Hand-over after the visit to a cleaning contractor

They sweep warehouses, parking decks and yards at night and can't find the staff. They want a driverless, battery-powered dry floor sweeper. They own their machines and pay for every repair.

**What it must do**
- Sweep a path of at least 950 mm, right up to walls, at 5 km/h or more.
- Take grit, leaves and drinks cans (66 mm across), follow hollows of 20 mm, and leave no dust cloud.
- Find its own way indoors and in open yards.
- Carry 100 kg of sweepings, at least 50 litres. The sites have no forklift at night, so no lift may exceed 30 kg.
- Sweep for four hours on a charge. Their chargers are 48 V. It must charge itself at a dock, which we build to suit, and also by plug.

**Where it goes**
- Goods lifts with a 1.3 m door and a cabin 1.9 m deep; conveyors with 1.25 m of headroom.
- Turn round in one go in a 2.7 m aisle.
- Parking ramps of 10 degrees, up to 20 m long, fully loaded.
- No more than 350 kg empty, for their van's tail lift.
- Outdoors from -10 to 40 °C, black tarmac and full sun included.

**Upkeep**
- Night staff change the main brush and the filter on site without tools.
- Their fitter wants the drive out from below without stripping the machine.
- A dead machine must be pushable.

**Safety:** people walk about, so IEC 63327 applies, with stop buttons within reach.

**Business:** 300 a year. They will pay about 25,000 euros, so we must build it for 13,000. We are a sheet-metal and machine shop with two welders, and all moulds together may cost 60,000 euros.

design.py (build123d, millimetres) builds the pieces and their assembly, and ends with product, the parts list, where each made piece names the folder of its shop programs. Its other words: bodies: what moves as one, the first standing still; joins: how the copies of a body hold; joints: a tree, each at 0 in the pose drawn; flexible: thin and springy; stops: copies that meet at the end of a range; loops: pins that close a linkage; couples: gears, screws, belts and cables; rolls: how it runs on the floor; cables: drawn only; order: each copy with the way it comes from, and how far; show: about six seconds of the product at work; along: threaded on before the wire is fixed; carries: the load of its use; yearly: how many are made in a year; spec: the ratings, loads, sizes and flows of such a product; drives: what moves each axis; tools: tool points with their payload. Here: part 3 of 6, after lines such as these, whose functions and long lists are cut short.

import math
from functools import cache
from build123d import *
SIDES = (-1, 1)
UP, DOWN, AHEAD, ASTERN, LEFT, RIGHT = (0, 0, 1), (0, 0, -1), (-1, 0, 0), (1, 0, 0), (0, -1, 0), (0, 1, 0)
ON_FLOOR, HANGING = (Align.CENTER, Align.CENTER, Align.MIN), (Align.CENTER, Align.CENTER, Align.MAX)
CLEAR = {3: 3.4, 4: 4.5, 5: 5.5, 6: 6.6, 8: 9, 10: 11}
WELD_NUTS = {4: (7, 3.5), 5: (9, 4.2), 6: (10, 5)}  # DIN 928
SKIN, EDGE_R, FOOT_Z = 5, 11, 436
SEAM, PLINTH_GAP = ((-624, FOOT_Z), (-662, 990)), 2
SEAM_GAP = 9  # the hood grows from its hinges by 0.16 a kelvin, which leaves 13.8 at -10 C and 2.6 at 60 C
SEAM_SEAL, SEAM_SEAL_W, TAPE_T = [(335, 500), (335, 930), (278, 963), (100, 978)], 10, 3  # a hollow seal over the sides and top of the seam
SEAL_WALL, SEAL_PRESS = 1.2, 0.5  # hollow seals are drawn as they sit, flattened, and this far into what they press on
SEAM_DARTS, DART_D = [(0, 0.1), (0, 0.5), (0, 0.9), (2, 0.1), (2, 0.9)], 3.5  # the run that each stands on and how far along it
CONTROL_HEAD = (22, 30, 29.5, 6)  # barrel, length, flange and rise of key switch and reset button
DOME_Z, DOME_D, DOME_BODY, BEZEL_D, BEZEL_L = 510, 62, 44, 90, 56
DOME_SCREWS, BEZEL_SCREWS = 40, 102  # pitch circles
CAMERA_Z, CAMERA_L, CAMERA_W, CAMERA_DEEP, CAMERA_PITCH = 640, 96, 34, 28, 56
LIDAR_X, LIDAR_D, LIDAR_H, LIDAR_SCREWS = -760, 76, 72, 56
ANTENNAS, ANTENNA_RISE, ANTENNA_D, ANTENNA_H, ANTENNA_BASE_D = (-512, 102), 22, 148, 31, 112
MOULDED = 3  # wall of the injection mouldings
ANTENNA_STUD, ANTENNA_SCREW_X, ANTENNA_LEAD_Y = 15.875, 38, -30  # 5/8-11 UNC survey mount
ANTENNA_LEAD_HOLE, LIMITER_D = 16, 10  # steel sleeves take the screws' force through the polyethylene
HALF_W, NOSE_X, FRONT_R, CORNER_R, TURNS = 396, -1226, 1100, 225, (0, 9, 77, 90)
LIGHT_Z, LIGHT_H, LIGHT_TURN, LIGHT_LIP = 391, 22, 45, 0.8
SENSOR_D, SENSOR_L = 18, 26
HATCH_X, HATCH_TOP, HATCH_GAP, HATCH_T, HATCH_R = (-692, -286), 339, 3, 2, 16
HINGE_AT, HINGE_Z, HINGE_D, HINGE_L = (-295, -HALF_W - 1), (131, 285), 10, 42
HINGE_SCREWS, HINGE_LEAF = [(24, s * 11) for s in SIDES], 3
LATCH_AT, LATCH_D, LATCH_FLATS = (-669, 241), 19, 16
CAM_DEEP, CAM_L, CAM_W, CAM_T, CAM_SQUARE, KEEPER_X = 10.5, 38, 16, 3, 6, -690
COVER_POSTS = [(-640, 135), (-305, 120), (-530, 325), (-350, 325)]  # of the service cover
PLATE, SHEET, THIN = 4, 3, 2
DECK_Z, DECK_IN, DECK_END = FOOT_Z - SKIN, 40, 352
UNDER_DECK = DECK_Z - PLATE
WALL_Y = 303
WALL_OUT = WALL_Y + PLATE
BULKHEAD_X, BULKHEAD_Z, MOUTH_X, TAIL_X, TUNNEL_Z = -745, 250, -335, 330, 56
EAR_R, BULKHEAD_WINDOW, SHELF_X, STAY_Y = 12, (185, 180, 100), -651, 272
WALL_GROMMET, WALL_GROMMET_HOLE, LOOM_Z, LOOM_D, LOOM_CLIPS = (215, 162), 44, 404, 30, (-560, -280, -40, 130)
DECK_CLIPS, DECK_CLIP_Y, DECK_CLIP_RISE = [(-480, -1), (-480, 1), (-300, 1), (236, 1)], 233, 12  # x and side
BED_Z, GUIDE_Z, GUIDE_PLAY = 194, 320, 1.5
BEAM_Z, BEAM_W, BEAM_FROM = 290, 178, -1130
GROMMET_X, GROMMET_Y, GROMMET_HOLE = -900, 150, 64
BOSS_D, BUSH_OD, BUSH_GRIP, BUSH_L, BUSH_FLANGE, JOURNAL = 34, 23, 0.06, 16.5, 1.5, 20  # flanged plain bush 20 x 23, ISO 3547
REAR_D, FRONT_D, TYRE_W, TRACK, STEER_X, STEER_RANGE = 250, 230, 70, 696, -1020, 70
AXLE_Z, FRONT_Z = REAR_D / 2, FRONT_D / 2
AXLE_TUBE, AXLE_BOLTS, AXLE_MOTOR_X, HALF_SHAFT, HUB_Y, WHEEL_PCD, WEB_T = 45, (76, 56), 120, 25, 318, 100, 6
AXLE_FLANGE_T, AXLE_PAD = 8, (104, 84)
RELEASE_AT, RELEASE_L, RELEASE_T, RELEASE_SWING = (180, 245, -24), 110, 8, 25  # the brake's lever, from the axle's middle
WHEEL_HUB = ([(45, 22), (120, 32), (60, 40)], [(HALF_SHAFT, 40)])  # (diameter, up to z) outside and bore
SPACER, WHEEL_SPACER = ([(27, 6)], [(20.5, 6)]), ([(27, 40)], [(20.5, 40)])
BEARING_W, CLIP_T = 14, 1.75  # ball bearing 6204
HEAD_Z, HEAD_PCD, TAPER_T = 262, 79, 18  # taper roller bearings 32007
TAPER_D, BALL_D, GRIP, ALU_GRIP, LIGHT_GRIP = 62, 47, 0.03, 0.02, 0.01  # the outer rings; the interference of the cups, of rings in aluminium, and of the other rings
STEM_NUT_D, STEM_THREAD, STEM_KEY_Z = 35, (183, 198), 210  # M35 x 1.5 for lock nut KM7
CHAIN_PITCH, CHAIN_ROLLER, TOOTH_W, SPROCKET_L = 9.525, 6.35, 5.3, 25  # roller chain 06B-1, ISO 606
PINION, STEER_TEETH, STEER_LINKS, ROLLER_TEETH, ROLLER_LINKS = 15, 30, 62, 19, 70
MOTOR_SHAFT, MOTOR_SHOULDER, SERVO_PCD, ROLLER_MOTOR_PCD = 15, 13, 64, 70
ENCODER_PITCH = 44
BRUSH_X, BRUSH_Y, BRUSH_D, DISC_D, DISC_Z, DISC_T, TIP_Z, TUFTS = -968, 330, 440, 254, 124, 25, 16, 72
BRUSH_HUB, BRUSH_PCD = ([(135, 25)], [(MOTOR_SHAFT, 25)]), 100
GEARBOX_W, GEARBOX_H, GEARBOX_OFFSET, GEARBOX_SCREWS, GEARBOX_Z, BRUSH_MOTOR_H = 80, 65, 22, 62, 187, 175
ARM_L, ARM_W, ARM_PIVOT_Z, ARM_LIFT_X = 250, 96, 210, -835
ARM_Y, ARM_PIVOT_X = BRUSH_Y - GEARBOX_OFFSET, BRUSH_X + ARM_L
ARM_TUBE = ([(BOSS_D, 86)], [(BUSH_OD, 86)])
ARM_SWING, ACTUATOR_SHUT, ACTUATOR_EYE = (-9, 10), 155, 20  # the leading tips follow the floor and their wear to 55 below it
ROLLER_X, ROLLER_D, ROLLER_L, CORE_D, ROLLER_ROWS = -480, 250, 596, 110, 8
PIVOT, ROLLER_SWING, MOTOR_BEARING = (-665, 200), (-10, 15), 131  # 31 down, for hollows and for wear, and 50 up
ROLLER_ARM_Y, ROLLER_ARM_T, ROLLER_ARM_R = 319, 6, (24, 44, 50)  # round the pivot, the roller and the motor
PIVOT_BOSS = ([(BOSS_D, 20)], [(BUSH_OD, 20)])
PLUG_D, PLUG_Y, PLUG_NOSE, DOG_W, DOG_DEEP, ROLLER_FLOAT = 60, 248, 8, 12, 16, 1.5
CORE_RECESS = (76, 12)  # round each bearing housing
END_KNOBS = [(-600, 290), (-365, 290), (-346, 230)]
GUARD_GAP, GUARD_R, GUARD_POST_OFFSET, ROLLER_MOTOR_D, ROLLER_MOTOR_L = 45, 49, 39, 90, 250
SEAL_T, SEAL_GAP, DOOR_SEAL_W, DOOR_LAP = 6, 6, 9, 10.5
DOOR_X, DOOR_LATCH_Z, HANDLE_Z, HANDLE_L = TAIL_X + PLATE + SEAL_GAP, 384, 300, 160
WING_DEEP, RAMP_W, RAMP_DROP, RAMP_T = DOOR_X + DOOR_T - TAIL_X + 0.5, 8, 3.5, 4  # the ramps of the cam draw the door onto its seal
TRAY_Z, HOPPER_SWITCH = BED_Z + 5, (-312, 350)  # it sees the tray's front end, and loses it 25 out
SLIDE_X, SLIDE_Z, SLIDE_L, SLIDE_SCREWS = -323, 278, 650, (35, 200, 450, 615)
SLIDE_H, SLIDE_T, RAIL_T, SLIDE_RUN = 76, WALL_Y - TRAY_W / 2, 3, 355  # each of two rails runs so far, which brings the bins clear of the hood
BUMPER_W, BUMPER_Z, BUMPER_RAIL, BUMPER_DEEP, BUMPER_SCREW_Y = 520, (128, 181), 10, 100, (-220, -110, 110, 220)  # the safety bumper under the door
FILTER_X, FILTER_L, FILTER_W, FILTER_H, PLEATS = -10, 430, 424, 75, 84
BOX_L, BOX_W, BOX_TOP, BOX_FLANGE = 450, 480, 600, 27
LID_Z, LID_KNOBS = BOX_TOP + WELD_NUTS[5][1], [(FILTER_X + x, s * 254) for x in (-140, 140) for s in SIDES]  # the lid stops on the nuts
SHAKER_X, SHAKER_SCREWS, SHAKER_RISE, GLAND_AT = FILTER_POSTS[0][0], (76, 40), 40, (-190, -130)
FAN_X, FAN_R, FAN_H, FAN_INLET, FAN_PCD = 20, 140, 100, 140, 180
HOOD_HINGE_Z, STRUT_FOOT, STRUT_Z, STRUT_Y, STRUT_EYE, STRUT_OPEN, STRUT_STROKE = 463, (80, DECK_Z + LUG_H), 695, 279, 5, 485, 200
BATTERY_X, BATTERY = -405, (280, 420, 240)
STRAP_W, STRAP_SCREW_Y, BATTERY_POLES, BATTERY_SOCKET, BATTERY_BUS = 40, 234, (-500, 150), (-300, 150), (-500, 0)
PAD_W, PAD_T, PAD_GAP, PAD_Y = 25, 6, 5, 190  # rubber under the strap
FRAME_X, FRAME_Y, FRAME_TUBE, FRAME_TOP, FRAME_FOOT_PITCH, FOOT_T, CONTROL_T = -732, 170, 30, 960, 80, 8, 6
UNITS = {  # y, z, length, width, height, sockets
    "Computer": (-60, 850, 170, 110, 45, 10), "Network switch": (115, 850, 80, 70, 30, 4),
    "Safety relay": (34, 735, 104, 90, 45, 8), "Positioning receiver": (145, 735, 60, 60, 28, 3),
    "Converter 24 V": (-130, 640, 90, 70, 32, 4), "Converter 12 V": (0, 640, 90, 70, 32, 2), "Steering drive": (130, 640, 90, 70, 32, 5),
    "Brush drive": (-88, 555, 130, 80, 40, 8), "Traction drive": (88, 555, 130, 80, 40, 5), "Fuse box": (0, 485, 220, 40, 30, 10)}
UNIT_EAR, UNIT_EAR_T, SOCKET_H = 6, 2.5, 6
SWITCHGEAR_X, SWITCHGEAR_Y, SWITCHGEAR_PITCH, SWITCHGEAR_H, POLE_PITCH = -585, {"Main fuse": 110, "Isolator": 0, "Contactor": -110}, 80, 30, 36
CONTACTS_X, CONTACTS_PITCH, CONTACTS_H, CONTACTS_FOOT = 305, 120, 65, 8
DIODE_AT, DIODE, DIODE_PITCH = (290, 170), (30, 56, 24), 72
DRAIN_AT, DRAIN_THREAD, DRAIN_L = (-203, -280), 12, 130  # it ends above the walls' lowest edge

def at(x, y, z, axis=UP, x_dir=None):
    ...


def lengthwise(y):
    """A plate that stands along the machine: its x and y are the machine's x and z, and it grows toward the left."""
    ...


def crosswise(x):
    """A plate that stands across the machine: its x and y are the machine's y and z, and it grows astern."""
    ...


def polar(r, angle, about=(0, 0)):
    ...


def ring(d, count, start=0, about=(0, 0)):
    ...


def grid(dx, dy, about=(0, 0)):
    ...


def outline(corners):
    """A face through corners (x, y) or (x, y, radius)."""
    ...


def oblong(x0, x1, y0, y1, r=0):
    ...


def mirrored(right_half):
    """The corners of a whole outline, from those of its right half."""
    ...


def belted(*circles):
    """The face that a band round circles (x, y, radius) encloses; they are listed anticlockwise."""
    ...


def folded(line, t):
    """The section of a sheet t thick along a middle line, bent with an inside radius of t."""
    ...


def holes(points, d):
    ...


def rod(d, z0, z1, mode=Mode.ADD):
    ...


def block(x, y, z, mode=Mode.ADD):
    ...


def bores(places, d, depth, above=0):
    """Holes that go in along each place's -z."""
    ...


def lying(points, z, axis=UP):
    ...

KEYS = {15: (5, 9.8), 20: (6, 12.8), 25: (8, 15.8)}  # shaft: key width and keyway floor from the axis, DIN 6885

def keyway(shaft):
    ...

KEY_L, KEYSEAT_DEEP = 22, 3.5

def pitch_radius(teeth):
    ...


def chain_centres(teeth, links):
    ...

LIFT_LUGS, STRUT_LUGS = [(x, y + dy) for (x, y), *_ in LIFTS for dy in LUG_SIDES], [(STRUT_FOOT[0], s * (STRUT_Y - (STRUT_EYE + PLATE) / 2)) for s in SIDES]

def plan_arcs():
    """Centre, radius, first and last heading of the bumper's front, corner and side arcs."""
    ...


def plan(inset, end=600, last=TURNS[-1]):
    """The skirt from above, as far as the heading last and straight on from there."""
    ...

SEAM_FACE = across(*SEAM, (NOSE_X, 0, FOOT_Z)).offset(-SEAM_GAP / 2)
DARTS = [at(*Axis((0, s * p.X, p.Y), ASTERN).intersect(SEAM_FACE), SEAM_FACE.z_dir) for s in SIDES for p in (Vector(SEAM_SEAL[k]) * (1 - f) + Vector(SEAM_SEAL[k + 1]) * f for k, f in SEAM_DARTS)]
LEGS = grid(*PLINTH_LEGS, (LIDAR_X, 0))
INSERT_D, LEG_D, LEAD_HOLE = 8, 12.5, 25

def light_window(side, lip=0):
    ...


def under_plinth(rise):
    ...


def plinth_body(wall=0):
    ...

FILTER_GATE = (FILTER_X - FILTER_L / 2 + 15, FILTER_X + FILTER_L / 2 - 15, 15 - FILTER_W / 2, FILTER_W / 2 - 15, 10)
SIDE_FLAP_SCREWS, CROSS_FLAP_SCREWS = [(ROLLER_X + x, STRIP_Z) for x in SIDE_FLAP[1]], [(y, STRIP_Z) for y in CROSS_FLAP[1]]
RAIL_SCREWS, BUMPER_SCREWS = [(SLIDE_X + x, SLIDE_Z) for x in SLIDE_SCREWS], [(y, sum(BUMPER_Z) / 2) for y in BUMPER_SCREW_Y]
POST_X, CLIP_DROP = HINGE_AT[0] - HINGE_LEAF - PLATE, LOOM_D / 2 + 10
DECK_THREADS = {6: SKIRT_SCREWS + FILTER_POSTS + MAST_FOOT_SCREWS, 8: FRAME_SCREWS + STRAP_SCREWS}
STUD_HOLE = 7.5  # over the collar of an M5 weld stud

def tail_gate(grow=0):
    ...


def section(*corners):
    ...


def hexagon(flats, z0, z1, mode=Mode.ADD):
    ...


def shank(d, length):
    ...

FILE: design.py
@cache
def make_cap_screw(d, length):
    head, key = {4: (7, 3), 5: (8.5, 4), 6: (10, 5), 8: (13, 6)}[d]
    with BuildPart() as screw:
        section(*shank(d, length), (d / 2, 0), (head / 2, 0), (head / 2, 0.9 * d), (head / 2 - 0.1 * d, d), (0, d))
        hexagon(key, 0.45 * d, d, Mode.SUBTRACT)
    return screw.part


@cache
def make_sunk_screw(d, length):
    with BuildPart() as screw:
        section(*shank(d, length), (d / 2, -0.62 * d), (1.12 * d, 0), (0, 0))
        hexagon(0.625 * d, -0.4 * d, 0, Mode.SUBTRACT)
    return screw.part


@cache
def make_hex_bolt(d, length):
    flats, k = {6: (10, 4), 8: (13, 5.3), 10: (16, 6.4), ANTENNA_STUD: (18, 6)}[d]
    with BuildPart() as bolt:
        section(*shank(d, length), (d / 2, 0), (0, 0))
        hexagon(flats, 0, k)
    return bolt.part


@cache
def make_tapping_screw():
    with BuildPart() as screw:
        section((0, -16), (0.4, -16), (2.1, -12.6), (2.1, 0), (4, 0), (4, 2), (2.6, 3.4), (0, 3.4))
    return screw.part


WASHERS = {4: (12, 1), 6: (18, 1.6), 8: (24, 2), 10: (30, 2.5)}  # ISO 7093


@cache
def make_washer(d):
    with BuildPart() as washer:
        section((d / 2 + 0.2, 0), (WASHERS[d][0] / 2, 0), (WASHERS[d][0] / 2, WASHERS[d][1]), (d / 2 + 0.2, WASHERS[d][1]))
    return washer.part


@cache
def make_nut(d, flats, height, flange=0):
    with BuildPart() as nut:
        hexagon(flats, 0, height)
        if flange:
            rod(flange, 0, 1)
        rod(d, 0, height, Mode.SUBTRACT)
    return nut.part


@cache
def make_weld_nut(d):
    across, height = WELD_NUTS[d]
    with BuildPart() as nut:
        extrude(oblong(-across / 2, across / 2, -across / 2, across / 2, 1), amount=height)
        rod(d, 0, height, Mode.SUBTRACT)
    return nut.part


@cache
def make_limiter():
    with BuildPart() as sleeve:
        section((CLEAR[6] / 2, -SKIN), (LIMITER_D / 2, -SKIN), (LIMITER_D / 2, 0), (CLEAR[6] / 2, 0))
    return sleeve.part


@cache
def make_stud():
    with BuildPart() as stud:
        section((0, 0), (3.25, 0), (3.25, 0.8), (2.5, 0.8), (2.5, 11.4), (1.9, 12), (0, 12))
    return stud.part


@cache
def make_insert():
    with BuildPart() as insert:
        section((3, -SKIN), (INSERT_D / 2 - 0.3, -SKIN), (INSERT_D / 2 + 0.04, 0.6 - SKIN), (INSERT_D / 2 + 0.04, 0), (9, 0), (9, 2), (3, 2))  # the knurl's crests are not drawn
    return insert.part


@cache
def make_standoff(d, length, stud):
    with BuildPart() as standoff:
        hexagon({3: 5.5, 4: 7, 6: 10}[d], 0, length)
        rod(d, -stud, 0)
        rod(d, length - 2 * d, length, Mode.SUBTRACT)
    return standoff.part


@cache
def make_star_knob(d, stud):
    with BuildPart() as knob:
        with BuildSketch(Plane.XY.offset(10)) as star:
            Circle(16)
            holes(ring(36, 7), 9.6)
            fillet(star.vertices(), 1.9)
        extrude(amount=11)
        section(*shank(d, stud), (d / 2, 0), (6, 0), (6, 10), (0, 10))
    return knob.part


CLIP_PLAY = 0.3


@cache
def make_clevis_pin(grip):
    groove = -grip - CLIP_PLAY
    with BuildPart() as pin:
        section((0, groove - 3), (2.4, groove - 3), (3, groove - 2.4), (3, groove - 0.75), (2.5, groove - 0.75), (2.5, groove), (3, groove), (3, 0), (5, 0), (5, 1.4), (4.4, 2), (0, 2))
    return pin.part


@cache
def make_e_clip():
    with BuildPart() as clip:
        with BuildSketch():
            Circle(5.5)
            Circle(2.5, mode=Mode.SUBTRACT)
            add(outline([(0, -2.1), (2, -2.1), (6, -4.5), (6, 4.5), (2, 2.1), (0, 2.1)]), mode=Mode.SUBTRACT)
        extrude(amount=0.7)
    return clip.part


@cache
def make_circlip(groove, width, t):
    """It sits on the groove's floor and thins toward its gap; a negative width stands into a bore."""
    with BuildPart() as clip:
        with BuildSketch():
            for r, y in sorted([(groove / 2, 0), (groove / 2 + 0.8 * width, 0.2 * width)], reverse=True):
                with Locations((0, y)):
                    Circle(r, mode=Mode.SUBTRACT if r < groove / 2 + 0.4 * width else Mode.ADD)
            add(oblong(-0.08 * groove, 0.08 * groove, -groove, 0), mode=Mode.SUBTRACT)
        extrude(amount=t)
    return clip.part


@cache
def make_key():
    with BuildPart() as key:
        with BuildSketch(Plane((JOURNAL / 2 - KEYSEAT_DEEP, 0, 0), x_dir=UP, z_dir=ASTERN)):
            SlotOverall(KEY_L, KEYS[JOURNAL][0])
        extrude(amount=KEYS[JOURNAL][0])
    return key.part


@cache
def make_bush():
    r, end = JOURNAL / 2 + 0.03, BUSH_FLANGE - BUSH_L
    with BuildPart() as bush:
        section((r, end), (BUSH_OD / 2 - 0.2, end), ((BUSH_OD + BUSH_GRIP) / 2, end + 0.6), ((BUSH_OD + BUSH_GRIP) / 2, 0), (15, 0), (15, BUSH_FLANGE), (r, BUSH_FLANGE, 1.3))
    return bush.part


@cache
def make_bearing_ring(bore, outside):
    with BuildPart() as race:
        rod(outside, 0, BEARING_W)
        rod(bore, 0, BEARING_W, Mode.SUBTRACT)
        with Locations((0, 0, BEARING_W / 2)):  # the row of balls goes with the inner ring and runs in the outer one's groove
            inner = bore == JOURNAL
            Torus((JOURNAL + BALL_D) / 4, 3.95 if inner else 4.05, mode=Mode.ADD if inner else Mode.SUBTRACT)
    return race.part


@cache
def make_taper_cup():
    with BuildPart() as cup:
        section((24.75, 0), (31, 0, 1), (31, 14), (28.2, 14))
    return cup.part


@cache
def make_taper_cone():
    r = STEM_NUT_D / 2
    with BuildPart() as cone:
        section((r, 0), (21.4, 0), (21.4, 3.3), (20.6, 3.3), (22.75, 14.2), (24.8, 14.2), (24.8, TAPER_T), (r, TAPER_T, 1))
        with Locations(*[Rot(0, 0, 360 * k / 20) * Pos(24.2, 0, 8.8) * Rot(0, 12.5, 0) for k in range(20)]):
            Cone(2.45, 2.71, 10.9)
    return cone.part


@cache
def make_shaft_seal():
    with BuildPart() as seal:
        section((24, 0), (30.2, 0), (31, 0.7), (31, 6.3), (30.2, 7), (28, 7), (28, 2), (24.6, 2), (24.9, 6.6), (24.1, 6.6), (22.5, 5), (23.9, 2))
    return seal.part


@cache
def make_stem_nut():
    with BuildPart() as nut:
        section((STEM_NUT_D / 2, 0), (22, 0), (26, 2), (26, 8), (STEM_NUT_D / 2, 8))
        with PolarLocations(26, 4):
            Box(4, 5, 20, mode=Mode.SUBTRACT)
    return nut.part


@cache
def make_grommet(hole):
    r, lip = hole / 2, hole / 2 + (2 if hole > 40 else 1.2)
    with BuildPart() as grommet:
        section((r - 4, -2, 1.5), (lip, -2, 1), (lip, 0), (r, 0), (r, PLATE), (lip, PLATE), (lip, PLATE + 2, 1), (r - 4, PLATE + 2, 1.5))
    return grommet.part


@cache
def make_lead_grommet():
    r = ANTENNA_LEAD_HOLE / 2
    with BuildPart() as grommet:
        section((2, 1.5), (2, 0), (r - 2.5, -SKIN - 2), (r - 0.5, -SKIN - 2), (r + 0.8, -SKIN), (r, -SKIN), (r, 0), (r + 1.5, 0), (r + 1.5, 1.5, 1))
    return grommet.part


def seam_band(line, wall, high):
    with BuildPart() as band:
        extrude(crosswise(SEAM[0][0]) * folded(line, SEAM_SEAL_W - 2 * wall), amount=60, both=True)
        split(bisect_by=SEAM_FACE.offset(wall), keep=Keep.TOP)
        split(bisect_by=SEAM_FACE.offset(high - wall), keep=Keep.BOTTOM)
    return band.part


@cache
def make_seam_seal():
    line, r, high = mirrored(SEAM_SEAL), DART_D / 2 - 0.1, SEAM_GAP + SEAL_PRESS
    dart = Solid.revolve(Plane.XZ * outline([(0, 1), (r, 1), (r, -SKIN - 0.3), (r + 0.7, -SKIN - 0.3), (0.8, -SKIN - 4), (0, -SKIN - 4)]), 360, Axis.Z)
    outer, inner = [seam_band(line, wall, high) for wall in (0, SEAL_WALL)]
    with BuildPart() as seal:
        add(outer)
        add(inner, mode=Mode.SUBTRACT)
        with Locations(*DARTS):
            add(dart)
    return seal.part


@cache
def make_door_seal():
    """A strip whose ends butt at the bottom."""
    edge = DOOR_LAP - DOOR_SEAL_W - 0.5
    outer, inner = [tail_gate(edge + DOOR_SEAL_W - wall) - tail_gate(edge + wall) for wall in (0, SEAL_WALL)]
    with BuildPart() as seal:
        extrude(outer, amount=SEAL_GAP + SEAL_PRESS)
        extrude(Pos(0, 0, SEAL_WALL) * inner, amount=SEAL_GAP + SEAL_PRESS - 2 * SEAL_WALL, mode=Mode.SUBTRACT)
        block((-0.25, 0.25), (0, TRAY_Z), (0, 2 * SEAL_GAP), Mode.SUBTRACT)
    return seal.part


@cache
def make_plinth_seal():
    wall, above, below = plinth_body() - plinth_body(MOULDED), under_plinth(PLINTH_GAP), under_plinth(PLINTH_GAP - TAPE_T)
    with BuildPart() as tape:
        add(wall)
        add(above, mode=Mode.INTERSECT)
        add(below, mode=Mode.SUBTRACT)
    return tape.part


@cache
def make_strap_pad():
    with BuildPart() as pad:
        extrude(oblong(-PAD_W / 2, PAD_W / 2, -PAD_W / 2, PAD_W / 2, 3), amount=-PAD_T)
    return pad.part


@cache
def make_loom_clip():
    with BuildPart() as clip:
        block((-8, 8), (-CLIP_DROP, 8), (0, THIN))
        with Locations(at(0, -CLIP_DROP, LOOM_D / 2 + THIN, ASTERN)):
            rod(LOOM_D + 2 * THIN - 0.2, -8, 8)
            rod(LOOM_D - 0.2, -8, 8, Mode.SUBTRACT)
        rod(CLEAR[4], 0, THIN, Mode.SUBTRACT)
    return clip.part


@cache
def make_gland():
    with BuildPart() as gland:
        section((4, -8), (8, -8), (8, 0), (7.6, 0), (7.6, 5.5), (10.6, 7), (10.6, 19), (7.6, 25), (4, 25))
        hexagon(19, 0, 3.5)
        rod(8, -8, 25, Mode.SUBTRACT)
    return gland.part


# ---------------------------------------------------------------- bought drives
@cache
def make_sprocket(teeth, bore, hub):
    p, seat = pitch_radius(teeth), 0.51 * CHAIN_ROLLER
    gap = belted((p, 0, seat), (p + CHAIN_PITCH, 0, seat + 0.45 * CHAIN_PITCH))
    with BuildPart() as sprocket:
        with BuildSketch():
            Circle(p + 0.3 * CHAIN_ROLLER)
            with PolarLocations(0, teeth):
                add(gap, mode=Mode.SUBTRACT)
        extrude(amount=TOOTH_W)
        rod(hub, TOOTH_W, SPROCKET_L)
        rod(bore, 0, SPROCKET_L, Mode.SUBTRACT)
        keyway(bore)
    return sprocket.part


def chain_pins(teeth, links):
    """Each pin, clockwise from the top of the pinion at the origin, and the angles at which a roller lies on pinion and wheel."""
    c, r1, r2 = chain_centres(teeth, links), pitch_radius(PINION), pitch_radius(teeth)
    a = math.degrees(math.asin((r2 - r1) / c))
    run, wrap = c * math.cos(math.radians(a)) / CHAIN_PITCH, teeth * (0.5 + a / 180)
    on_wheel = lambda k: 90 + a - (k - run) * 360 / teeth
    pins = [polar(k * CHAIN_PITCH, a, polar(r1, 90 + a)) if k < run else polar(r2, on_wheel(k), (c, 0)) if k < run + wrap
            else polar((k - run - wrap) * CHAIN_PITCH, 180 - a, polar(r2, -90 - a, (c, 0))) if k < 2 * run + wrap else polar(r1, 90 + a + (links - k) * 360 / PINION) for k in range(links)]
    return pins, 90 + a, on_wheel(math.ceil(run))


@cache
def make_chain(teeth, links):
    pins = chain_pins(teeth, links)[0]
    plates = [belted((*a, 4.1), (*b, 4.1)) for a, b in zip(pins, pins[1:] + pins[:1])]
    with BuildPart() as chain:
        with Locations(*pins):
            Cylinder(CHAIN_ROLLER / 2, 5.72)
        for side in SIDES:
            for some, z, t in ((plates[::2], 2.86, 1.4), (plates[1::2], 4.26, 1.1)):
                extrude([Pos(0, 0, side * z) * plate for plate in some], amount=t, dir=(0, 0, side))
    return chain.part


@cache
def make_transaxle():
    with BuildPart() as case:
        extrude(lengthwise(45) * belted((0, 0, 62), (AXLE_MOTOR_X, 0, 58)), amount=90)
        fillet(case.edges().filter_by(lambda e: abs(abs(e.center().Y) - 45) < 0.1), 8)
        with Locations(at(0, 0, 0, RIGHT)):
            rod(AXLE_TUBE, 4 - HUB_Y, HUB_Y - 4)
        with Locations(at(AXLE_MOTOR_X, 0, 0, RIGHT)):
            for d, to in ((110, 225), (96, 265), (60, 285)):  # motor, brake, encoder
                rod(d, 40, to)
        block((AXLE_MOTOR_X + 40, WALL_GROMMET[0] + 22), (110, 170), (15, 58))  # terminal box
        for s in SIDES:
            flange = at(0, s * WALL_Y, 0, (0, s, 0))
            extrude(flange * oblong(-50, 50, -40, 40, 10), amount=-AXLE_FLANGE_T)
            bores([flange * Pos(*p) for p in grid(*AXLE_BOLTS)], CLEAR[8], AXLE_FLANGE_T)
            bores([flange], HALF_SHAFT + 0.1, 180, 20)
        with Locations(RELEASE_AT):
            block((-20, 10), (-12, 12), (-6, -0.1))
            section((0, -1), (5, -1), (5, RELEASE_T + 0.1), (8, RELEASE_T + 0.1), (8, RELEASE_T + 3), (0, RELEASE_T + 3))
    return case.part


@cache
def make_brake_lever():
    """Reached from under the bumper, it opens the brake by hand, so that a dead machine can be pushed."""
    with BuildPart() as lever:
        extrude(belted((0, 0, 10), (RELEASE_L, 0, 8)), amount=RELEASE_T)
        rod(10.1, 0, RELEASE_T, Mode.SUBTRACT)
    return lever.part


def keyed_end(d, z0, z1, thread):
    width, floor = KEYS[d]
    rod(d - 0.02, z0, z1)
    block((0, floor - 0.3), (-width / 2, width / 2), (z0 + 3, z1 - 3))
    rod(thread, z1 - 2.5 * thread, z1, Mode.SUBTRACT)


@cache
def make_half_shaft():
    with BuildPart() as shaft:
        rod(HALF_SHAFT, -190, 0)
        rod(32, -3.8, 0)
        keyed_end(HALF_SHAFT, 0, WHEEL_HUB[1][0][1] - 0.5, 10)
    return shaft.part


@cache
def make_motor_shaft():
    with BuildPart() as shaft:
        rod(20, -30, MOTOR_SHOULDER)
        keyed_end(MOTOR_SHAFT, MOTOR_SHOULDER, MOTOR_SHOULDER + SPROCKET_L - 0.5, 6)
    return shaft.part


def motor_face(screws):
    rod(20.1, -30.2, 3, Mode.SUBTRACT)
    bores(lying(screws, 0), 6, 14)


@cache
def make_steering_servo():
    with BuildPart() as servo:
        section((0, 3), (19, 3), (19, 0), (40, 0), (40, -80, 2), (34, -80), (34, -95), (0, -95))
        extrude(Pos(0, 0, -200) * oblong(-30, 30, -30, 30, 6), amount=105)
        block((-16, 16), (30, 44), (-190, -160))  # sockets
        motor_face(ring(SERVO_PCD, 4))
    return servo.part


@cache
def make_roller_motor():
    r = ROLLER_MOTOR_D / 2
    with BuildPart() as motor:
        section((0, 3), (19, 3), (19, 0), (r, 0), (r, -85, 2), (r - 4, -85), (r - 4, 12 - ROLLER_MOTOR_L, 6), (10, 12 - ROLLER_MOTOR_L), (10, -ROLLER_MOTOR_L), (0, -ROLLER_MOTOR_L))
        motor_face(ring(ROLLER_MOTOR_PCD, 4))
    return motor.part


@cache
def make_brush_motor():
    with BuildPart() as motor:
        with Locations((-GEARBOX_OFFSET, 0)):
            add(extrude(oblong(-GEARBOX_W / 2, GEARBOX_W / 2, -GEARBOX_W / 2, GEARBOX_W / 2, 6), amount=-GEARBOX_H, mode=Mode.PRIVATE))
            rod(GEARBOX_W - 6, -BRUSH_MOTOR_H, -GEARBOX_H)
        fillet(motor.edges().group_by(Axis.Z)[0], 8)
        with Locations(at(-GEARBOX_OFFSET, 0, 25 - BRUSH_MOTOR_H, AHEAD)):
            rod(14, 0, 48)  # gland
        motor_face(grid(GEARBOX_SCREWS, GEARBOX_SCREWS, (-GEARBOX_OFFSET, 0)))
    return motor.part


ACTUATOR_MOTOR = 38

@cache
def make_actuator():
    eye = ACTUATOR_EYE / 2
    with BuildPart() as housing:
        extrude(Pos(0, 0, 14) * belted((-ACTUATOR_MOTOR, 0, 22), (0, 0, 22)), amount=30)
        fillet(housing.edges().group_by(Axis.Z)[0] + housing.edges().group_by(Axis.Z)[-1], 2.5)
        extrude(Plane.XZ * outline([(-eye, 14), (-eye, -eye, eye), (eye, -eye, eye), (eye, 14)]), amount=eye, both=True)
        section((0, 44), (16.5, 44), (16.5, 124), (18, 124), (18, 138), (0, 138))
        with Locations((-ACTUATOR_MOTOR, 0)):
            rod(34, 44, 102)
            rod(10, 4, 14)  # gland
        rod(ACTUATOR_EYE + 0.3, 42, 138, Mode.SUBTRACT)
        bores([at(0, eye, 0, RIGHT)], 6.4, ACTUATOR_EYE)
    return housing.part


@cache
def make_actuator_rod(shut):
    eye = ACTUATOR_EYE / 2
    with BuildPart() as ram:
        section((0, 44), (eye, 44), (eye, shut + eye - 2), (eye - 2, shut + eye), (0, shut + eye))
        bores([at(0, eye, shut, RIGHT)], 6.4, ACTUATOR_EYE)
    return ram.part


@cache
def make_fan():
    with BuildPart() as fan:
        for wall, mode in ((0, Mode.ADD), (3, Mode.SUBTRACT)):
            with BuildSketch(Plane.XY.offset(3 * wall)):
                Circle(FAN_R - wall)
                add(oblong(0, FAN_R + 35, 40 + wall, FAN_R - wall))  # outlet
            extrude(amount=FAN_H - 4 * wall, mode=mode)
        with Locations(*[(0, y) for y in range(51, FAN_R - 6, 10)]):
            block((FAN_R + 31, FAN_R + 35), (-1, 1), (4, FAN_H - 1))  # finger guard
        section((0, FAN_H), (55, FAN_H), (55, FAN_H + 90, 10), (0, FAN_H + 90))
        rod(FAN_INLET, 0, 9, Mode.SUBTRACT)
        rod(14.1, FAN_H - 3, FAN_H + 70.2, Mode.SUBTRACT)
        bores(lying(ring(FAN_PCD, 4, 45), 0, DOWN), 6, 9)
    return fan.part


@cache
def make_impeller():
    r = FAN_R - 22
    with BuildPart() as impeller:
        with BuildSketch(Plane.XY.offset(16)):
            for k in range(9):
                SlotArc(Edge.make_three_point_arc(polar(FAN_INLET / 2, 40 * k), polar(94, 40 * k + 22), polar(r - 2, 40 * k + 36)), 2)
        extrude(amount=FAN_H - 26)
        section((0, FAN_H - 10), (r, FAN_H - 10), (r, FAN_H - 7), (7, FAN_H - 7), (7, FAN_H + 70), (0, FAN_H + 70))
        section((FAN_INLET / 2 - 2, 14), (r, 14), (r, 16), (FAN_INLET / 2 - 2, 16))
    return impeller.part


@cache
def make_shaker():
    with BuildPart() as shaker:
        with BuildSketch():
            RectangleRounded(SHAKER_SCREWS[0] + 14, SHAKER_SCREWS[1] + 14, 4)
            holes(grid(*SHAKER_SCREWS), STUD_HOLE)
        extrude(amount=PLATE)
        block((-16, 16), (-26, 26), (0, SHAKER_RISE))
        with Locations(at(0, 0, SHAKER_RISE, RIGHT)):
            rod(52, -45, 45)
            rod(8.1, -30.2, 45, Mode.SUBTRACT)
    return shaker.part


@cache
def make_shaker_weight():
    with BuildPart() as weight:
        rod(8, -30, 60)
        extrude(Pos(0, 0, 48) * belted((0, 0, 9), (0, -12, 16)), amount=12)
    return weight.part


# ---------------------------------------------------------------- bought wheels, brushes and fittings
TYRE_H, WHEEL_OFFSET, BEARING_GAP = 35, TRACK / 2 - HUB_Y - WHEEL_HUB[0][1][1], WHEEL_SPACER[0][0][1]


@cache
def make_tyre(d):
    with BuildPart() as tyre:
        section((d / 2 - TYRE_H, -TYRE_W / 2), (d / 2, -TYRE_W / 2, 14), (d / 2, TYRE_W / 2, 14), (d / 2 - TYRE_H, TYRE_W / 2))
    return tyre.part


def rim(d, z):
    section((d / 2 - TYRE_H - 6, z - TYRE_W / 2, 2), (d / 2 - TYRE_H, z - TYRE_W / 2), (d / 2 - TYRE_H, z + TYRE_W / 2), (d / 2 - TYRE_H - 6, z + TYRE_W / 2, 2))


@cache
def make_rear_rim():
    with BuildPart() as wheel:
        rim(REAR_D, WHEEL_OFFSET)
        rod(REAR_D - 2 * TYRE_H - 4, 0, WEB_T)
        rod(WHEEL_HUB[0][2][0] + 0.2, 0, WEB_T, Mode.SUBTRACT)
        bores(lying(ring(WHEEL_PCD, 4, 45), WEB_T), CLEAR[10], WEB_T)
    return wheel.part


@cache
def make_front_rim():
    end = BEARING_GAP / 2 + BEARING_W
    with BuildPart() as wheel:
        rim(FRONT_D, 0)
        rod(FRONT_D - 2 * TYRE_H - 4, -WEB_T, WEB_T)
        rod(62, -end, end)
        rod(41, -end, end, Mode.SUBTRACT)
        bores([at(0, 0, s * end, (0, 0, s)) for s in SIDES], BALL_D - LIGHT_GRIP, BEARING_W)
    return wheel.part


@cache
def make_brush_disc():
    with BuildPart() as disc:
        section((20, 0), (DISC_D / 2, 0, 2), (DISC_D / 2, DISC_T, 4), (20, DISC_T))
        bores(lying(ring(BRUSH_PCD, 4, 45), DISC_T), CLEAR[6], DISC_T)
    return disc.part


def tuft(root, tip, drop):
    ends = [[(r + thick * math.cos(math.radians(a)), wide * math.sin(math.radians(a)), z) for a in range(0, 360, 60)] for r, z, thick, wide in ((root, 0, 4.5, 4.2), (tip, -drop, 5, 8))]
    return Solid.make_loft([Wire.make_polygon(end) for end in ends], ruled=True)


@cache
def make_bristles():
    drop, rows = DISC_Z - TIP_Z, [(DISC_D / 2 - 9, BRUSH_D / 2 - 5), (DISC_D / 2 - 21, BRUSH_D / 2 - 30)]
    tufts = [tuft(root, tip, drop) for root, tip in rows]
    return Part(Compound([Rot(0, 0, 360 * (k + row / 2) / TUFTS) * tufts[row] for row in range(len(rows)) for k in range(TUFTS)]).wrapped)


@cache
def make_roller_core():
    (recess, deep), r, w = CORE_RECESS, PLUG_D / 2 + 0.2, DOG_W / 2 - 0.2
    end = ROLLER_L / 2 - PLUG_Y + ROLLER_FLOAT
    socket = Solid.revolve(Plane.XZ * outline([(0, 0), (r, 0), (r, end - deep - 4), (r + 4, end - deep), (recess / 2, end - deep), (recess / 2, end), (0, end)]), 360, Axis.Z)
    lug = Solid.extrude(Plane.YZ.offset(-r - 2) * outline([(-w, 0), (w, 0), (w, DOG_DEEP - 5), (0, DOG_DEEP), (-w, DOG_DEEP - 5)]), (2 * r + 4, 0, 0))  # its ridge finds the spindle's slot
    with BuildPart() as core:
        rod(CORE_D, -ROLLER_L / 2, ROLLER_L / 2)
        with Locations(*[at(0, 0, s * (PLUG_Y - ROLLER_FLOAT), (0, 0, s)) for s in SIDES]):
            add(socket, mode=Mode.SUBTRACT)
            add(lug)
    return core.part


@cache
def make_roller_bristles():
    tufts, r, pitch = 12, CORE_D / 2, ROLLER_L / 12
    wedge = outline([(r + 0.9, -3), (ROLLER_D / 2 - 1, -9), (ROLLER_D / 2 - 1, 9), (r + 0.9, 3)])
    clumps = [Rot(0, 0, 360 * row / ROLLER_ROWS - 6 * abs(k - (tufts - 1) / 2)) * Pos(0, 0, (k + 0.04) * pitch - ROLLER_L / 2) * Solid.extrude(wedge, (0, 0, 0.92 * pitch)) for row in range(ROLLER_ROWS) for k in range(tufts)]
    with BuildPart() as bristles:  # the ends of each row meet the floor first, and lead the litter to the middle
        section((r, -ROLLER_L / 2), (r + 2, -ROLLER_L / 2), (r + 2, ROLLER_L / 2), (r, ROLLER_L / 2))
        add(clumps)
    return bristles.part


@cache
def make_filter():
    x0, x1, y0, y1, r = FILTER_GATE
    crests = [(y0 - 1 + (y1 - y0 + 2) * k / (2 * PLEATS), 4 + (FILTER_H - 12) * (k % 2)) for k in range(2 * PLEATS + 1)]
    with BuildPart() as panel:
        extrude(Pos(FILTER_X, 0) * oblong(-FILTER_L / 2, FILTER_L / 2, -FILTER_W / 2, FILTER_W / 2, 4), amount=FILTER_H)
        extrude(oblong(x0 + 0.5, x1 - 0.5, y0 + 0.5, y1 - 0.5, r), amount=-PLATE)  # its spigot drops into the deck's window
        block((x0, x1), (y0, y1), (2, FILTER_H), Mode.SUBTRACT)
        extrude(oblong(x0 + 4, x1 - 4, y0 + 4, y1 - 4, r - 4), amount=PLATE, both=True, mode=Mode.SUBTRACT)
        extrude(crosswise(x0 - 1) * outline(crests + [(y, z + 8) for y, z in crests[::-1]]), amount=x1 - x0 + 2, dir=ASTERN)
    return panel.part


@cache
def make_handle():
    x, rise = HANDLE_L / 2, 40
    with BuildPart() as handle:
        extrude(Plane.XZ * outline([(-x - 7, 0), (-x + 7, 0), (-x + 7, rise - 12, 10), (x - 7, rise - 12, 10), (x - 7, 0), (x + 7, 0), (x + 7, rise, 22), (-x - 7, rise, 22)]), amount=9, both=True)
        fillet([e for e in handle.edges() if abs(e.center().Y) > 8 and e.center().Z > 1], 4)
        bores([at(s * x, 0, 0, DOWN) for s in SIDES], 6, 12)
    return handle.part


@cache
def make_latch_body(deep):
    with BuildPart() as body:
        rod(LATCH_D, 0.2 - deep, 0)
        block((-LATCH_D, LATCH_D), (-LATCH_FLATS / 2, LATCH_FLATS / 2), (-deep, 0), Mode.INTERSECT)
        section((0, 0), (13, 0), (13, 2.5, 1.5), (0, 2.5))
        rod(10.1, -deep, 3, Mode.SUBTRACT)
    return body.part


def latch_square(deep, t=CAM_T, mode=Mode.ADD):
    block((-CAM_SQUARE / 2, CAM_SQUARE / 2), (-CAM_SQUARE / 2, CAM_SQUARE / 2), (-deep - t, -deep), mode)


@cache
def make_latch_knob(deep):
    with BuildPart() as knob:
        section((0, -deep), (5, -deep), (5, 2.7), (9, 2.7), (9, 8), (12, 10), (12, 22, 3), (0, 22))
        latch_square(deep)
        rod(4, -deep - CAM_T, 6 - deep, Mode.SUBTRACT)
        rod(13, 21.4, 22, Mode.SUBTRACT)
        block((-1, 1), (-4, 4), (12, 22), Mode.SUBTRACT)  # keyhole
    return knob.part


@cache
def make_latch_cam():
    with BuildPart() as cam:
        with BuildSketch(Plane.XY.offset(-CAM_DEEP - CAM_T)):
            add(oblong(-CAM_W / 2, CAM_L, -CAM_W / 2, CAM_W / 2, 6))
            Rectangle(CAM_SQUARE, CAM_SQUARE, mode=Mode.SUBTRACT)
        extrude(amount=CAM_T)
    return cam.part


@cache
def make_wing_knob():
    with BuildPart() as knob:
        section((0, -WING_DEEP), (5, -WING_DEEP), (5, 2.7), (10, 2.7), (10, 10, 2), (0, 10))
        extrude(Plane.XZ * outline([(-10, 6), (10, 6), (24, 14, 5), (24, 30, 8), (-24, 30, 8), (-24, 14, 5)]), amount=3, both=True)
        latch_square(WING_DEEP, RAMP_T)
    return knob.part


@cache
def make_ramp_cam():
    flat, edge = CAM_W / 2, CAM_W / 2 + RAMP_W
    face = [(-edge, -WING_DEEP - RAMP_DROP), (-flat, -WING_DEEP), (flat, -WING_DEEP), (edge, -WING_DEEP - RAMP_DROP)]
    blade = [(-flat, flat, 6), (10, flat), (22, edge), (CAM_L, edge, 8)]
    with BuildPart() as cam:
        extrude(Plane.YZ * outline(face + [(y, z - RAMP_T) for y, z in face[::-1]]), amount=CAM_L, both=True)
        extrude(outline(blade + [(x, -y, *r) for x, y, *r in blade[::-1]]), amount=-2 * WING_DEEP, mode=Mode.INTERSECT)
        latch_square(WING_DEEP, RAMP_T, Mode.SUBTRACT)
    return cam.part


def rail(*right_half):
    """A rail of a slide runs along x; its z goes from the wall to the tray. The balls are not drawn"""
    extrude(Plane.YZ * outline(mirrored(right_half)), amount=SLIDE_L, dir=ASTERN)


RAIL_HOLES, RAIL_STOP, STOP_W = [(x, 0) for x in SLIDE_SCREWS], 20, (-19, 19)


@cache
def make_fixed_rail():
    h = SLIDE_H / 2
    with BuildPart() as fixed:
        rail((h, 0), (h, 15), (h - 6, 15), (h - 6, 12), (h - RAIL_T, 12), (h - RAIL_T, RAIL_T))
        block((-RAIL_T, 0), STOP_W, (0, 9))
        block((SLIDE_RUN + RAIL_STOP, SLIDE_RUN + 2 * RAIL_STOP), STOP_W, (RAIL_T, 5.8))  # out-stop
        bores(lying(RAIL_HOLES, RAIL_T), 6, RAIL_T)
    return fixed.part


@cache
def make_middle_rail():
    with BuildPart() as middle:
        rail((31, 6), (31, 3.2), (34.8, 3.2), (34.8, 11.8), (31.8, 11.8), (31.8, 17), (23, 17), (23, 14), (26, 14), (26, 9))
        block((0, RAIL_STOP), STOP_W, (4.3, 6))
        block((SLIDE_RUN + RAIL_STOP, SLIDE_RUN + 2 * RAIL_STOP), STOP_W, (9, 12))  # out-stop
    return middle.part


@cache
def make_drawer_rail():
    with BuildPart() as drawer:
        rail((22.8, SLIDE_T), (22.8, 13.8), (25.8, 13.8), (25.8, 9.2), (19.8, 9.2), (19.8, SLIDE_T - RAIL_T))
        block((0, RAIL_STOP), STOP_W, (9.2, SLIDE_T - RAIL_T))
        bores(lying(RAIL_HOLES, SLIDE_T), 6, RAIL_T)
    return drawer.part


@cache
def make_drain_cock():
    with BuildPart() as cock:
        section((0, -PLATE), (DRAIN_THREAD / 2, -PLATE), (DRAIN_THREAD / 2, 0), (8, 0), (8, DRAIN_L - 44), (12, DRAIN_L - 40), (12, DRAIN_L - 8), (8, DRAIN_L), (0, DRAIN_L))
        hexagon(19, 0, 8)
        with BuildSketch(Plane.XY.offset(DRAIN_L - 23)):
            for angle in (0, 90):
                SlotOverall(42, 10, rotation=angle)
        extrude(amount=7)
        rod(8, -PLATE, DRAIN_L, Mode.SUBTRACT)
    return cock.part


@cache
def make_fixed_leaf():
    middle = HINGE_L / 4 + 0.2
    with BuildPart() as leaf:
        block((-HINGE_LEAF, 0), (0, HINGE_SCREWS[0][0] + 10), (-HINGE_L / 2, HINGE_L / 2))
        rod(HINGE_D, -HINGE_L / 2, HINGE_L / 2)
        block((-HINGE_D, HINGE_D), (-HINGE_D, 8), (-middle, middle), Mode.SUBTRACT)
        rod(5, -middle, middle)
        bores([at(0, y, z, ASTERN) for y, z in HINGE_SCREWS], CLEAR[4], HINGE_LEAF)
    return leaf.part


@cache
def make_moving_leaf():
    behind = HATCH_T - HALF_W - HINGE_AT[1]
    with BuildPart() as leaf:
        rod(HINGE_D, -HINGE_L / 4, HINGE_L / 4)
        block((-32, 0), (behind, behind + THIN - 0.1), (-HINGE_L / 4, HINGE_L / 4))
        rod(5.1, -HINGE_L / 4, HINGE_L / 4, Mode.SUBTRACT)
    return leaf.part


STRUT_BODY, STRUT_END = 242, 20


def strut_eye(z, way):
    extrude(Plane.XZ * belted((0, z, 7.5), (0, z + way * (STRUT_END - 3), 4)), amount=STRUT_EYE / 2 - 0.1, both=True)
    bores([at(0, STRUT_EYE, z, RIGHT)], 6.1, 2 * STRUT_EYE)


@cache
def make_strut_tube():
    top = STRUT_END + STRUT_BODY
    with BuildPart() as cylinder:
        section((0, STRUT_END), (9, STRUT_END, 3), (9, top, 2), (4.1, top), (4.1, top - 24), (7.5, top - 24), (7.5, STRUT_END + 6), (0, STRUT_END + 6))
        strut_eye(0, 1)
    return cylinder.part


@cache
def make_strut_rod():
    piston = STRUT_END + STRUT_BODY - 24  # it meets the rod's guide when the strut is out
    with BuildPart() as ram:
        section((0, piston - 12), (7.4, piston - 12), (7.4, piston), (4, piston), (4, STRUT_OPEN - STRUT_END), (0, STRUT_OPEN - STRUT_END))
        strut_eye(STRUT_OPEN, -1)
    return ram.part


# ---------------------------------------------------------------- bought electrics
@cache
def make_battery():
    length, width, height = BATTERY
    with BuildPart() as battery:
        extrude(oblong(-length / 2, length / 2, -width / 2, width / 2, 8), amount=height)
        fillet(battery.edges().group_by(Axis.Z)[-1], 4)
        with Locations(*[(BATTERY_POLES[0] - BATTERY_X, s * BATTERY_POLES[1]) for s in SIDES]):
            rod(30, height, height + 20)
        with Locations(*[(x - BATTERY_X, y) for x, y in (BATTERY_SOCKET, BATTERY_BUS)]):
            rod(16, height, height + SOCKET_H)
    return battery.part


@cache
def make_switchgear(top):
    """A fuse holder, isolator or contactor on its base; top is the diameter and height of cap, key or coil."""
    with BuildPart() as unit:
        with BuildSketch():
            RectangleRounded(40, SWITCHGEAR_PITCH + 16, 6)
            holes([(0, s * SWITCHGEAR_PITCH / 2) for s in SIDES], CLEAR[4])
        extrude(amount=PLATE)
        extrude(oblong(-20, 20, -32, 32, 4), amount=SWITCHGEAR_H - 6)
        rod(top[0], 0, SWITCHGEAR_H + top[1])
        with Locations(*[(0, s * POLE_PITCH / 2) for s in SIDES]):
            rod(12, 0, SWITCHGEAR_H)
    return unit.part


def socket_spots(name):
    y, z, length, width, height, count = UNITS[name]
    return [((k + 0.5) * length / count - length / 2, 10 - width / 2) for k in range(count)]


@cache
def make_unit(name):
    y, z, length, width, height, count = UNITS[name]
    with BuildPart() as unit:
        with BuildSketch():
            RectangleRounded(length + 4 * UNIT_EAR, 24, 3)
            holes([(s * (length / 2 + UNIT_EAR), 0) for s in SIDES], CLEAR[4])
        extrude(amount=UNIT_EAR_T)
        extrude(oblong(-length / 2, length / 2, -width / 2, width / 2, 3), amount=height)
        with Locations(*socket_spots(name)):
            block((-5, 5), (-7, 7), (height, height + SOCKET_H))
        with Locations(*[(0, rib) for rib in range(26 - width // 2, width // 2 - 4, 8)]):
            block((4 - length / 2, length / 2 - 4), (-1, 1), (height, height + 4))
    return unit.part


@cache
def make_lidar():
    r = LIDAR_D / 2
    with BuildPart() as lidar:
        section((0, -5), (8, -5), (8, 0), (r, 0), (r, 20), (r - 1.5, 20), (r - 1.5, LIDAR_H - 10), (r, LIDAR_H - 10), (r, LIDAR_H, 2), (0, LIDAR_H))
        bores(lying(ring(LIDAR_SCREWS, 3, 60), 0, DOWN), 3, 8)
    return lidar.part


@cache
def make_dome_lidar():
    with BuildPart() as lidar:
        rod(DOME_D + 2, 0, DOME_BODY)
        with Locations((0, 0, DOME_BODY)):
            Sphere(DOME_D / 2, arc_size1=0, align=ON_FLOOR)
        bores(lying(ring(DOME_SCREWS, 3, 60), 0, DOWN), 3, 8)
    return lidar.part


@cache
def make_front_camera():
    with BuildPart() as camera:
        with BuildSketch(Plane.XY.offset(-CAMERA_DEEP)):
            SlotOverall(CAMERA_L, CAMERA_W, rotation=90)
        extrude(amount=CAMERA_DEEP)
        chamfer(camera.edges().group_by(Axis.Z)[-1], 1.5)
        with Locations(*[(0, s * CAMERA_PITCH / 2) for s in SIDES]):
            rod(16, -2, 0, Mode.SUBTRACT)
            rod(9, -2, -0.5)  # lens
        bores([at(0, s * CAMERA_PITCH / 2, -CAMERA_DEEP, DOWN) for s in SIDES], 3, 8)
    return camera.part


@cache
def make_panel_head(d, length, flange, rise):
    """A threaded barrel with a flange that stands on a cover: sensor, camera, socket or button."""
    with BuildPart() as head:
        section((0, -length), (d / 2, -length), (d / 2, 0), (flange / 2, 0), (flange / 2, rise, 1.2), (d / 2 - 1.5, rise), (d / 2 - 1.5, rise - 0.5), (0, rise - 0.5))
    return head.part


@cache
def make_key_switch():
    with BuildPart() as switch:
        add(make_panel_head(*CONTROL_HEAD))
        block((-1, 1), (-5, 5), (-4, CONTROL_HEAD[3]), Mode.SUBTRACT)  # keyhole
    return switch.part


@cache
def make_stop_head():
    with BuildPart() as head:
        section((0, 10.5), (9, 10.5), (9, 20), (20, 20, 1.5), (20, 39, 9), (0, 39))
    return head.part


@cache
def make_stop_contacts():
    with BuildPart() as contacts:
        rod(29, 0, 10)
        block((-10, 10), (-19, 19), (10, 42))
        rod(22, 0, 9, Mode.SUBTRACT)
    return contacts.part


@cache
def make_hopper_switch():
    with BuildPart() as switch:
        rod(SENSOR_D, -19, 30)
    return switch.part


@cache
def make_antenna():
    r = ANTENNA_D / 2
    with BuildPart() as antenna:
        with BuildSketch(Plane.XZ):
            with BuildLine():
                Polyline((0, ANTENNA_H), (0, 0), (ANTENNA_BASE_D / 2, 0), (r, 7), (r, 11))
                TangentArc((0, ANTENNA_H), (r, 11), tangent=(1, 0))
            make_face()
        revolve()
        rod(ANTENNA_STUD, 0, 14, Mode.SUBTRACT)
        with Locations((0, ANTENNA_LEAD_Y)):
            rod(12, -10, 0)
    return antenna.part


def light_strip(side):
    """It buttons into the skirt's window with a lip on each side of the wall."""
    (place, face, depth), lipped = light_window(side), light_window(side, LIGHT_LIP)[1]
    outer, inner, wall = plan(-1), plan(SKIN + 3), plan(0) - plan(SKIN)
    with BuildPart() as bar:
        extrude(place * lipped, amount=depth, dir=-Plane(place).z_dir)
        extrude(wall, amount=FOOT_Z, dir=UP, mode=Mode.SUBTRACT)
        extrude(place * face, amount=depth, dir=-Plane(place).z_dir)
        extrude(outer, amount=FOOT_Z, mode=Mode.INTERSECT)
        extrude(inner, amount=FOOT_Z, mode=Mode.SUBTRACT)
    return bar.part


@cache
def make_left_light():
    return light_strip(-1)


@cache
def make_right_light():
    return light_strip(1)


@cache
def make_encoder():
    with BuildPart() as encoder:
        with BuildSketch():
            SlotOverall(ENCODER_PITCH + 12, 14, rotation=90)
            holes([(0, s * ENCODER_PITCH / 2) for s in SIDES], CLEAR[3])
        extrude(amount=THIN)
        section((0, -5.5), (7.5, -5.5), (7.5, 0), (17, 0), (17, 16, 2), (0, 16))  # its nose ends 2 above the magnet
    return encoder.part


@cache
def make_contact_block():
    """It reaches down to where the dock's tongue passes under the bumper."""
    y = CONTACTS_PITCH / 2
    with BuildPart() as insulator:
        extrude(oblong(-15, 15, -y - 12, y + 12, 4), amount=CONTACTS_FOOT)
        extrude(oblong(-15, 15, 10 - y, y - 10, 4), amount=CONTACTS_H)
        bores([at(0, s * y, CONTACTS_FOOT) for s in SIDES], CLEAR[4], CONTACTS_FOOT)
    return insulator.part


@cache
def make_contact_pad():
    with BuildPart() as pad:
        extrude(oblong(-13, 13, -18, 18, 3), amount=3)
    return pad.part


@cache
def make_charge_diode():
    width, length, height = DIODE
    with BuildPart() as diode:
        with BuildSketch():
            RectangleRounded(width, DIODE_PITCH + 12, 3)
            holes([(0, s * DIODE_PITCH / 2) for s in SIDES], CLEAR[4])
        extrude(amount=PLATE)
        extrude(oblong(-width / 2, width / 2, -length / 2, length / 2, 3), amount=height)
    return diode.part


@cache
def make_bumper_rail():
    with BuildPart() as foot:
        extrude(oblong(-BUMPER_W / 2, BUMPER_W / 2, *BUMPER_Z), amount=BUMPER_RAIL)
        bores(lying(BUMPER_SCREWS, 0, DOWN), 6, BUMPER_RAIL - 1)
    return foot.part


@cache
def make_bumper():
    (low, high), tip = BUMPER_Z, BUMPER_RAIL + BUMPER_DEEP
    with BuildPart() as cushion:
        extrude(Plane.YZ * outline([(low, BUMPER_RAIL), (high, BUMPER_RAIL), (high, tip, 20), (low, tip, 20)]), amount=BUMPER_W / 2, both=True)
    return cushion.part


# ---------------------------------------------------------------- where each copy stands; left comes before right
def outward(side, x, y, z, x_dir=ASTERN):
    return at(x, side * y, z, (0, side, 0), x_dir)


def up_by(places, rise):
    return [place * Pos(0, 0, rise) for place in places]


def hanging_lug(x, y):
    return at(x, y - PLATE / 2, UNDER_DECK, RIGHT)


def standing_lug(x, y, z):
    return at(x, y + PLATE / 2, z, LEFT)


def nut_rise(turn):
    """How far a sensor's nut stands off the middle of a hollow wall."""
    return 12 ** 2 / 2 / next(r - SKIN for centre, r, first, last in plan_arcs() if turn <= last)


HOME = Location()
AT = {}

# Chassis
AT["Deck"], AT["Left wall"], AT["Right wall"] = [Pos(0, 0, UNDER_DECK)], [lengthwise(-WALL_Y)], [lengthwise(WALL_OUT)]
AT["Front bulkhead"], AT["Mouth bulkhead"], AT["Tail frame"] = [HOME], [crosswise(MOUTH_X)], [crosswise(TAIL_X)]
AT["Shroud"], AT["Nose beam"], AT["Hopper bed"] = [HOME], [HOME], [Pos(0, 0, BED_Z - PLATE)]
AT["Lug"] = [hanging_lug(*p) for p in LIFT_LUGS] + [standing_lug(*p, DECK_Z) for p in STRUT_LUGS]
AT["Gusset"] = [Pos(BULKHEAD_X + PLATE, 0, BULKHEAD_Z + PLATE) * lengthwise(s * (BEAM_W - PLATE) / 2 + PLATE / 2) for s in SIDES]
AT["Tube stay"], AT["Axle pad"] = [[lengthwise(s * y + PLATE / 2) for s in SIDES] for y in (STAY_Y, WALL_OUT + PLATE / 2)]
AT["Hopper guide"], AT["Cover post"] = [at(0, 0, GUIDE_Z + PLATE, DOWN), Pos(0, 0, GUIDE_Z)], [outward(1, x, WALL_Y, z) for x, z in COVER_POSTS]
AT["Nut plate M6"], AT["Nut plate M8"] = [[at(x, y, UNDER_DECK, DOWN, way) for x, y in DECK_THREADS[d]] for d, way in ((6, ASTERN), (8, RIGHT))]
AT["Weld nut M6"], AT["Weld nut M5"] = [at(x, -WALL_Y, z, RIGHT) for x, z in END_KNOBS], lying(LEGS, FRAME_TOP, DOWN) + lying(LID_KNOBS, BOX_TOP)
AT["Weld nut M4"] = [at(x, -WALL_OUT, z, RIGHT) for x, z in SIDE_FLAP_SCREWS]
AT["Hinge post"], AT["Hatch keeper"] = [crosswise(POST_X)], [crosswise(KEEPER_X)]
BOSS_END = ROLLER_ARM_Y - BUSH_FLANGE - 0.5
AT["Pivot boss"] = [outward(s, PIVOT[0], BOSS_END - PIVOT_BOSS[0][0][1], PIVOT[1]) for s in SIDES]
AT["Arm tube"] = [outward(s, ARM_PIVOT_X, ARM_Y - ARM_TUBE[0][0][1] / 2, ARM_PIVOT_Z) for s in SIDES]
AT["Bush"] = up_by(AT["Pivot boss"], PIVOT_BOSS[0][0][1]) + up_by(AT["Arm tube"], ARM_TUBE[0][0][1]) + [place * Rot(180, 0, 0) for place in AT["Arm tube"]]
AT["Filter box wall"], AT["Filter box rim"] = [at(FILTER_X, 0, DECK_Z, UP, way) for way in (ASTERN, AHEAD)], [Pos(0, 0, BOX_TOP - PLATE)]
AT["Battery stop"] = [at(BATTERY_X, 0, DECK_Z, UP, way) for way in (ASTERN, AHEAD)]
AT["Deck grommet"], AT["Wall grommet"] = [Pos(GROMMET_X, s * GROMMET_Y, UNDER_DECK) for s in SIDES], [outward(1, WALL_GROMMET[0], WALL_Y, WALL_GROMMET[1])]
AT["Clip post"] = [at(x, s * DECK_CLIP_Y, DECK_Z, UP, (-s, 0, 0)) for x, s in DECK_CLIPS]
AT["Loom clip"] = [outward(1, x, WALL_OUT, LOOM_Z - CLIP_DROP) for x in LOOM_CLIPS] + up_by(AT["Clip post"], DECK_CLIP_RISE)
AT["Loom clip screw"] = up_by(AT["Loom clip"], THIN)

# Rear axle
AT["Transaxle"] = [Pos(0, 0, AXLE_Z)]
AT["Brake lever"] = [AT["Transaxle"][0] * Pos(*RELEASE_AT)]
AT["Axle bolt"] = [at(x, s * (WALL_Y - AXLE_FLANGE_T), z, (0, -s, 0)) for s in SIDES for x, z in grid(*AXLE_BOLTS, (0, AXLE_Z))]  # from inside: the axle drops out with its wheels
AT["Half shaft"] = AT["Wheel hub"] = [outward(s, 0, HUB_Y, AXLE_Z) for s in SIDES]
AT["Hub washer"] = up_by(AT["Wheel hub"], WHEEL_HUB[1][0][1])
AT["Hub bolt"] = up_by(AT["Hub washer"], WASHERS[10][1])
AT["Rear rim"] = up_by(AT["Wheel hub"], WHEEL_HUB[0][1][1])
AT["Rear tyre"] = up_by(AT["Rear rim"], WHEEL_OFFSET)
AT["Wheel bolt"] = [wheel * Pos(x, y, WEB_T) for wheel in AT["Rear rim"] for x, y in ring(WHEEL_PCD, 4, 45)]


def chain_drive(frame, teeth, links):
    """The places of pinion and wheel, turned so that the rollers lie in their gaps."""
    pins, pinion, wheel = chain_pins(teeth, links)
    return frame * Rot(0, 0, pinion) * Pos(0, 0, -TOOTH_W / 2), frame * Pos(chain_centres(teeth, links), 0, -TOOTH_W / 2) * Rot(0, 0, wheel)


# Steering
AT["Steering head"] = AT["Stem seal"] = [Pos(STEER_X, 0, HEAD_Z)]
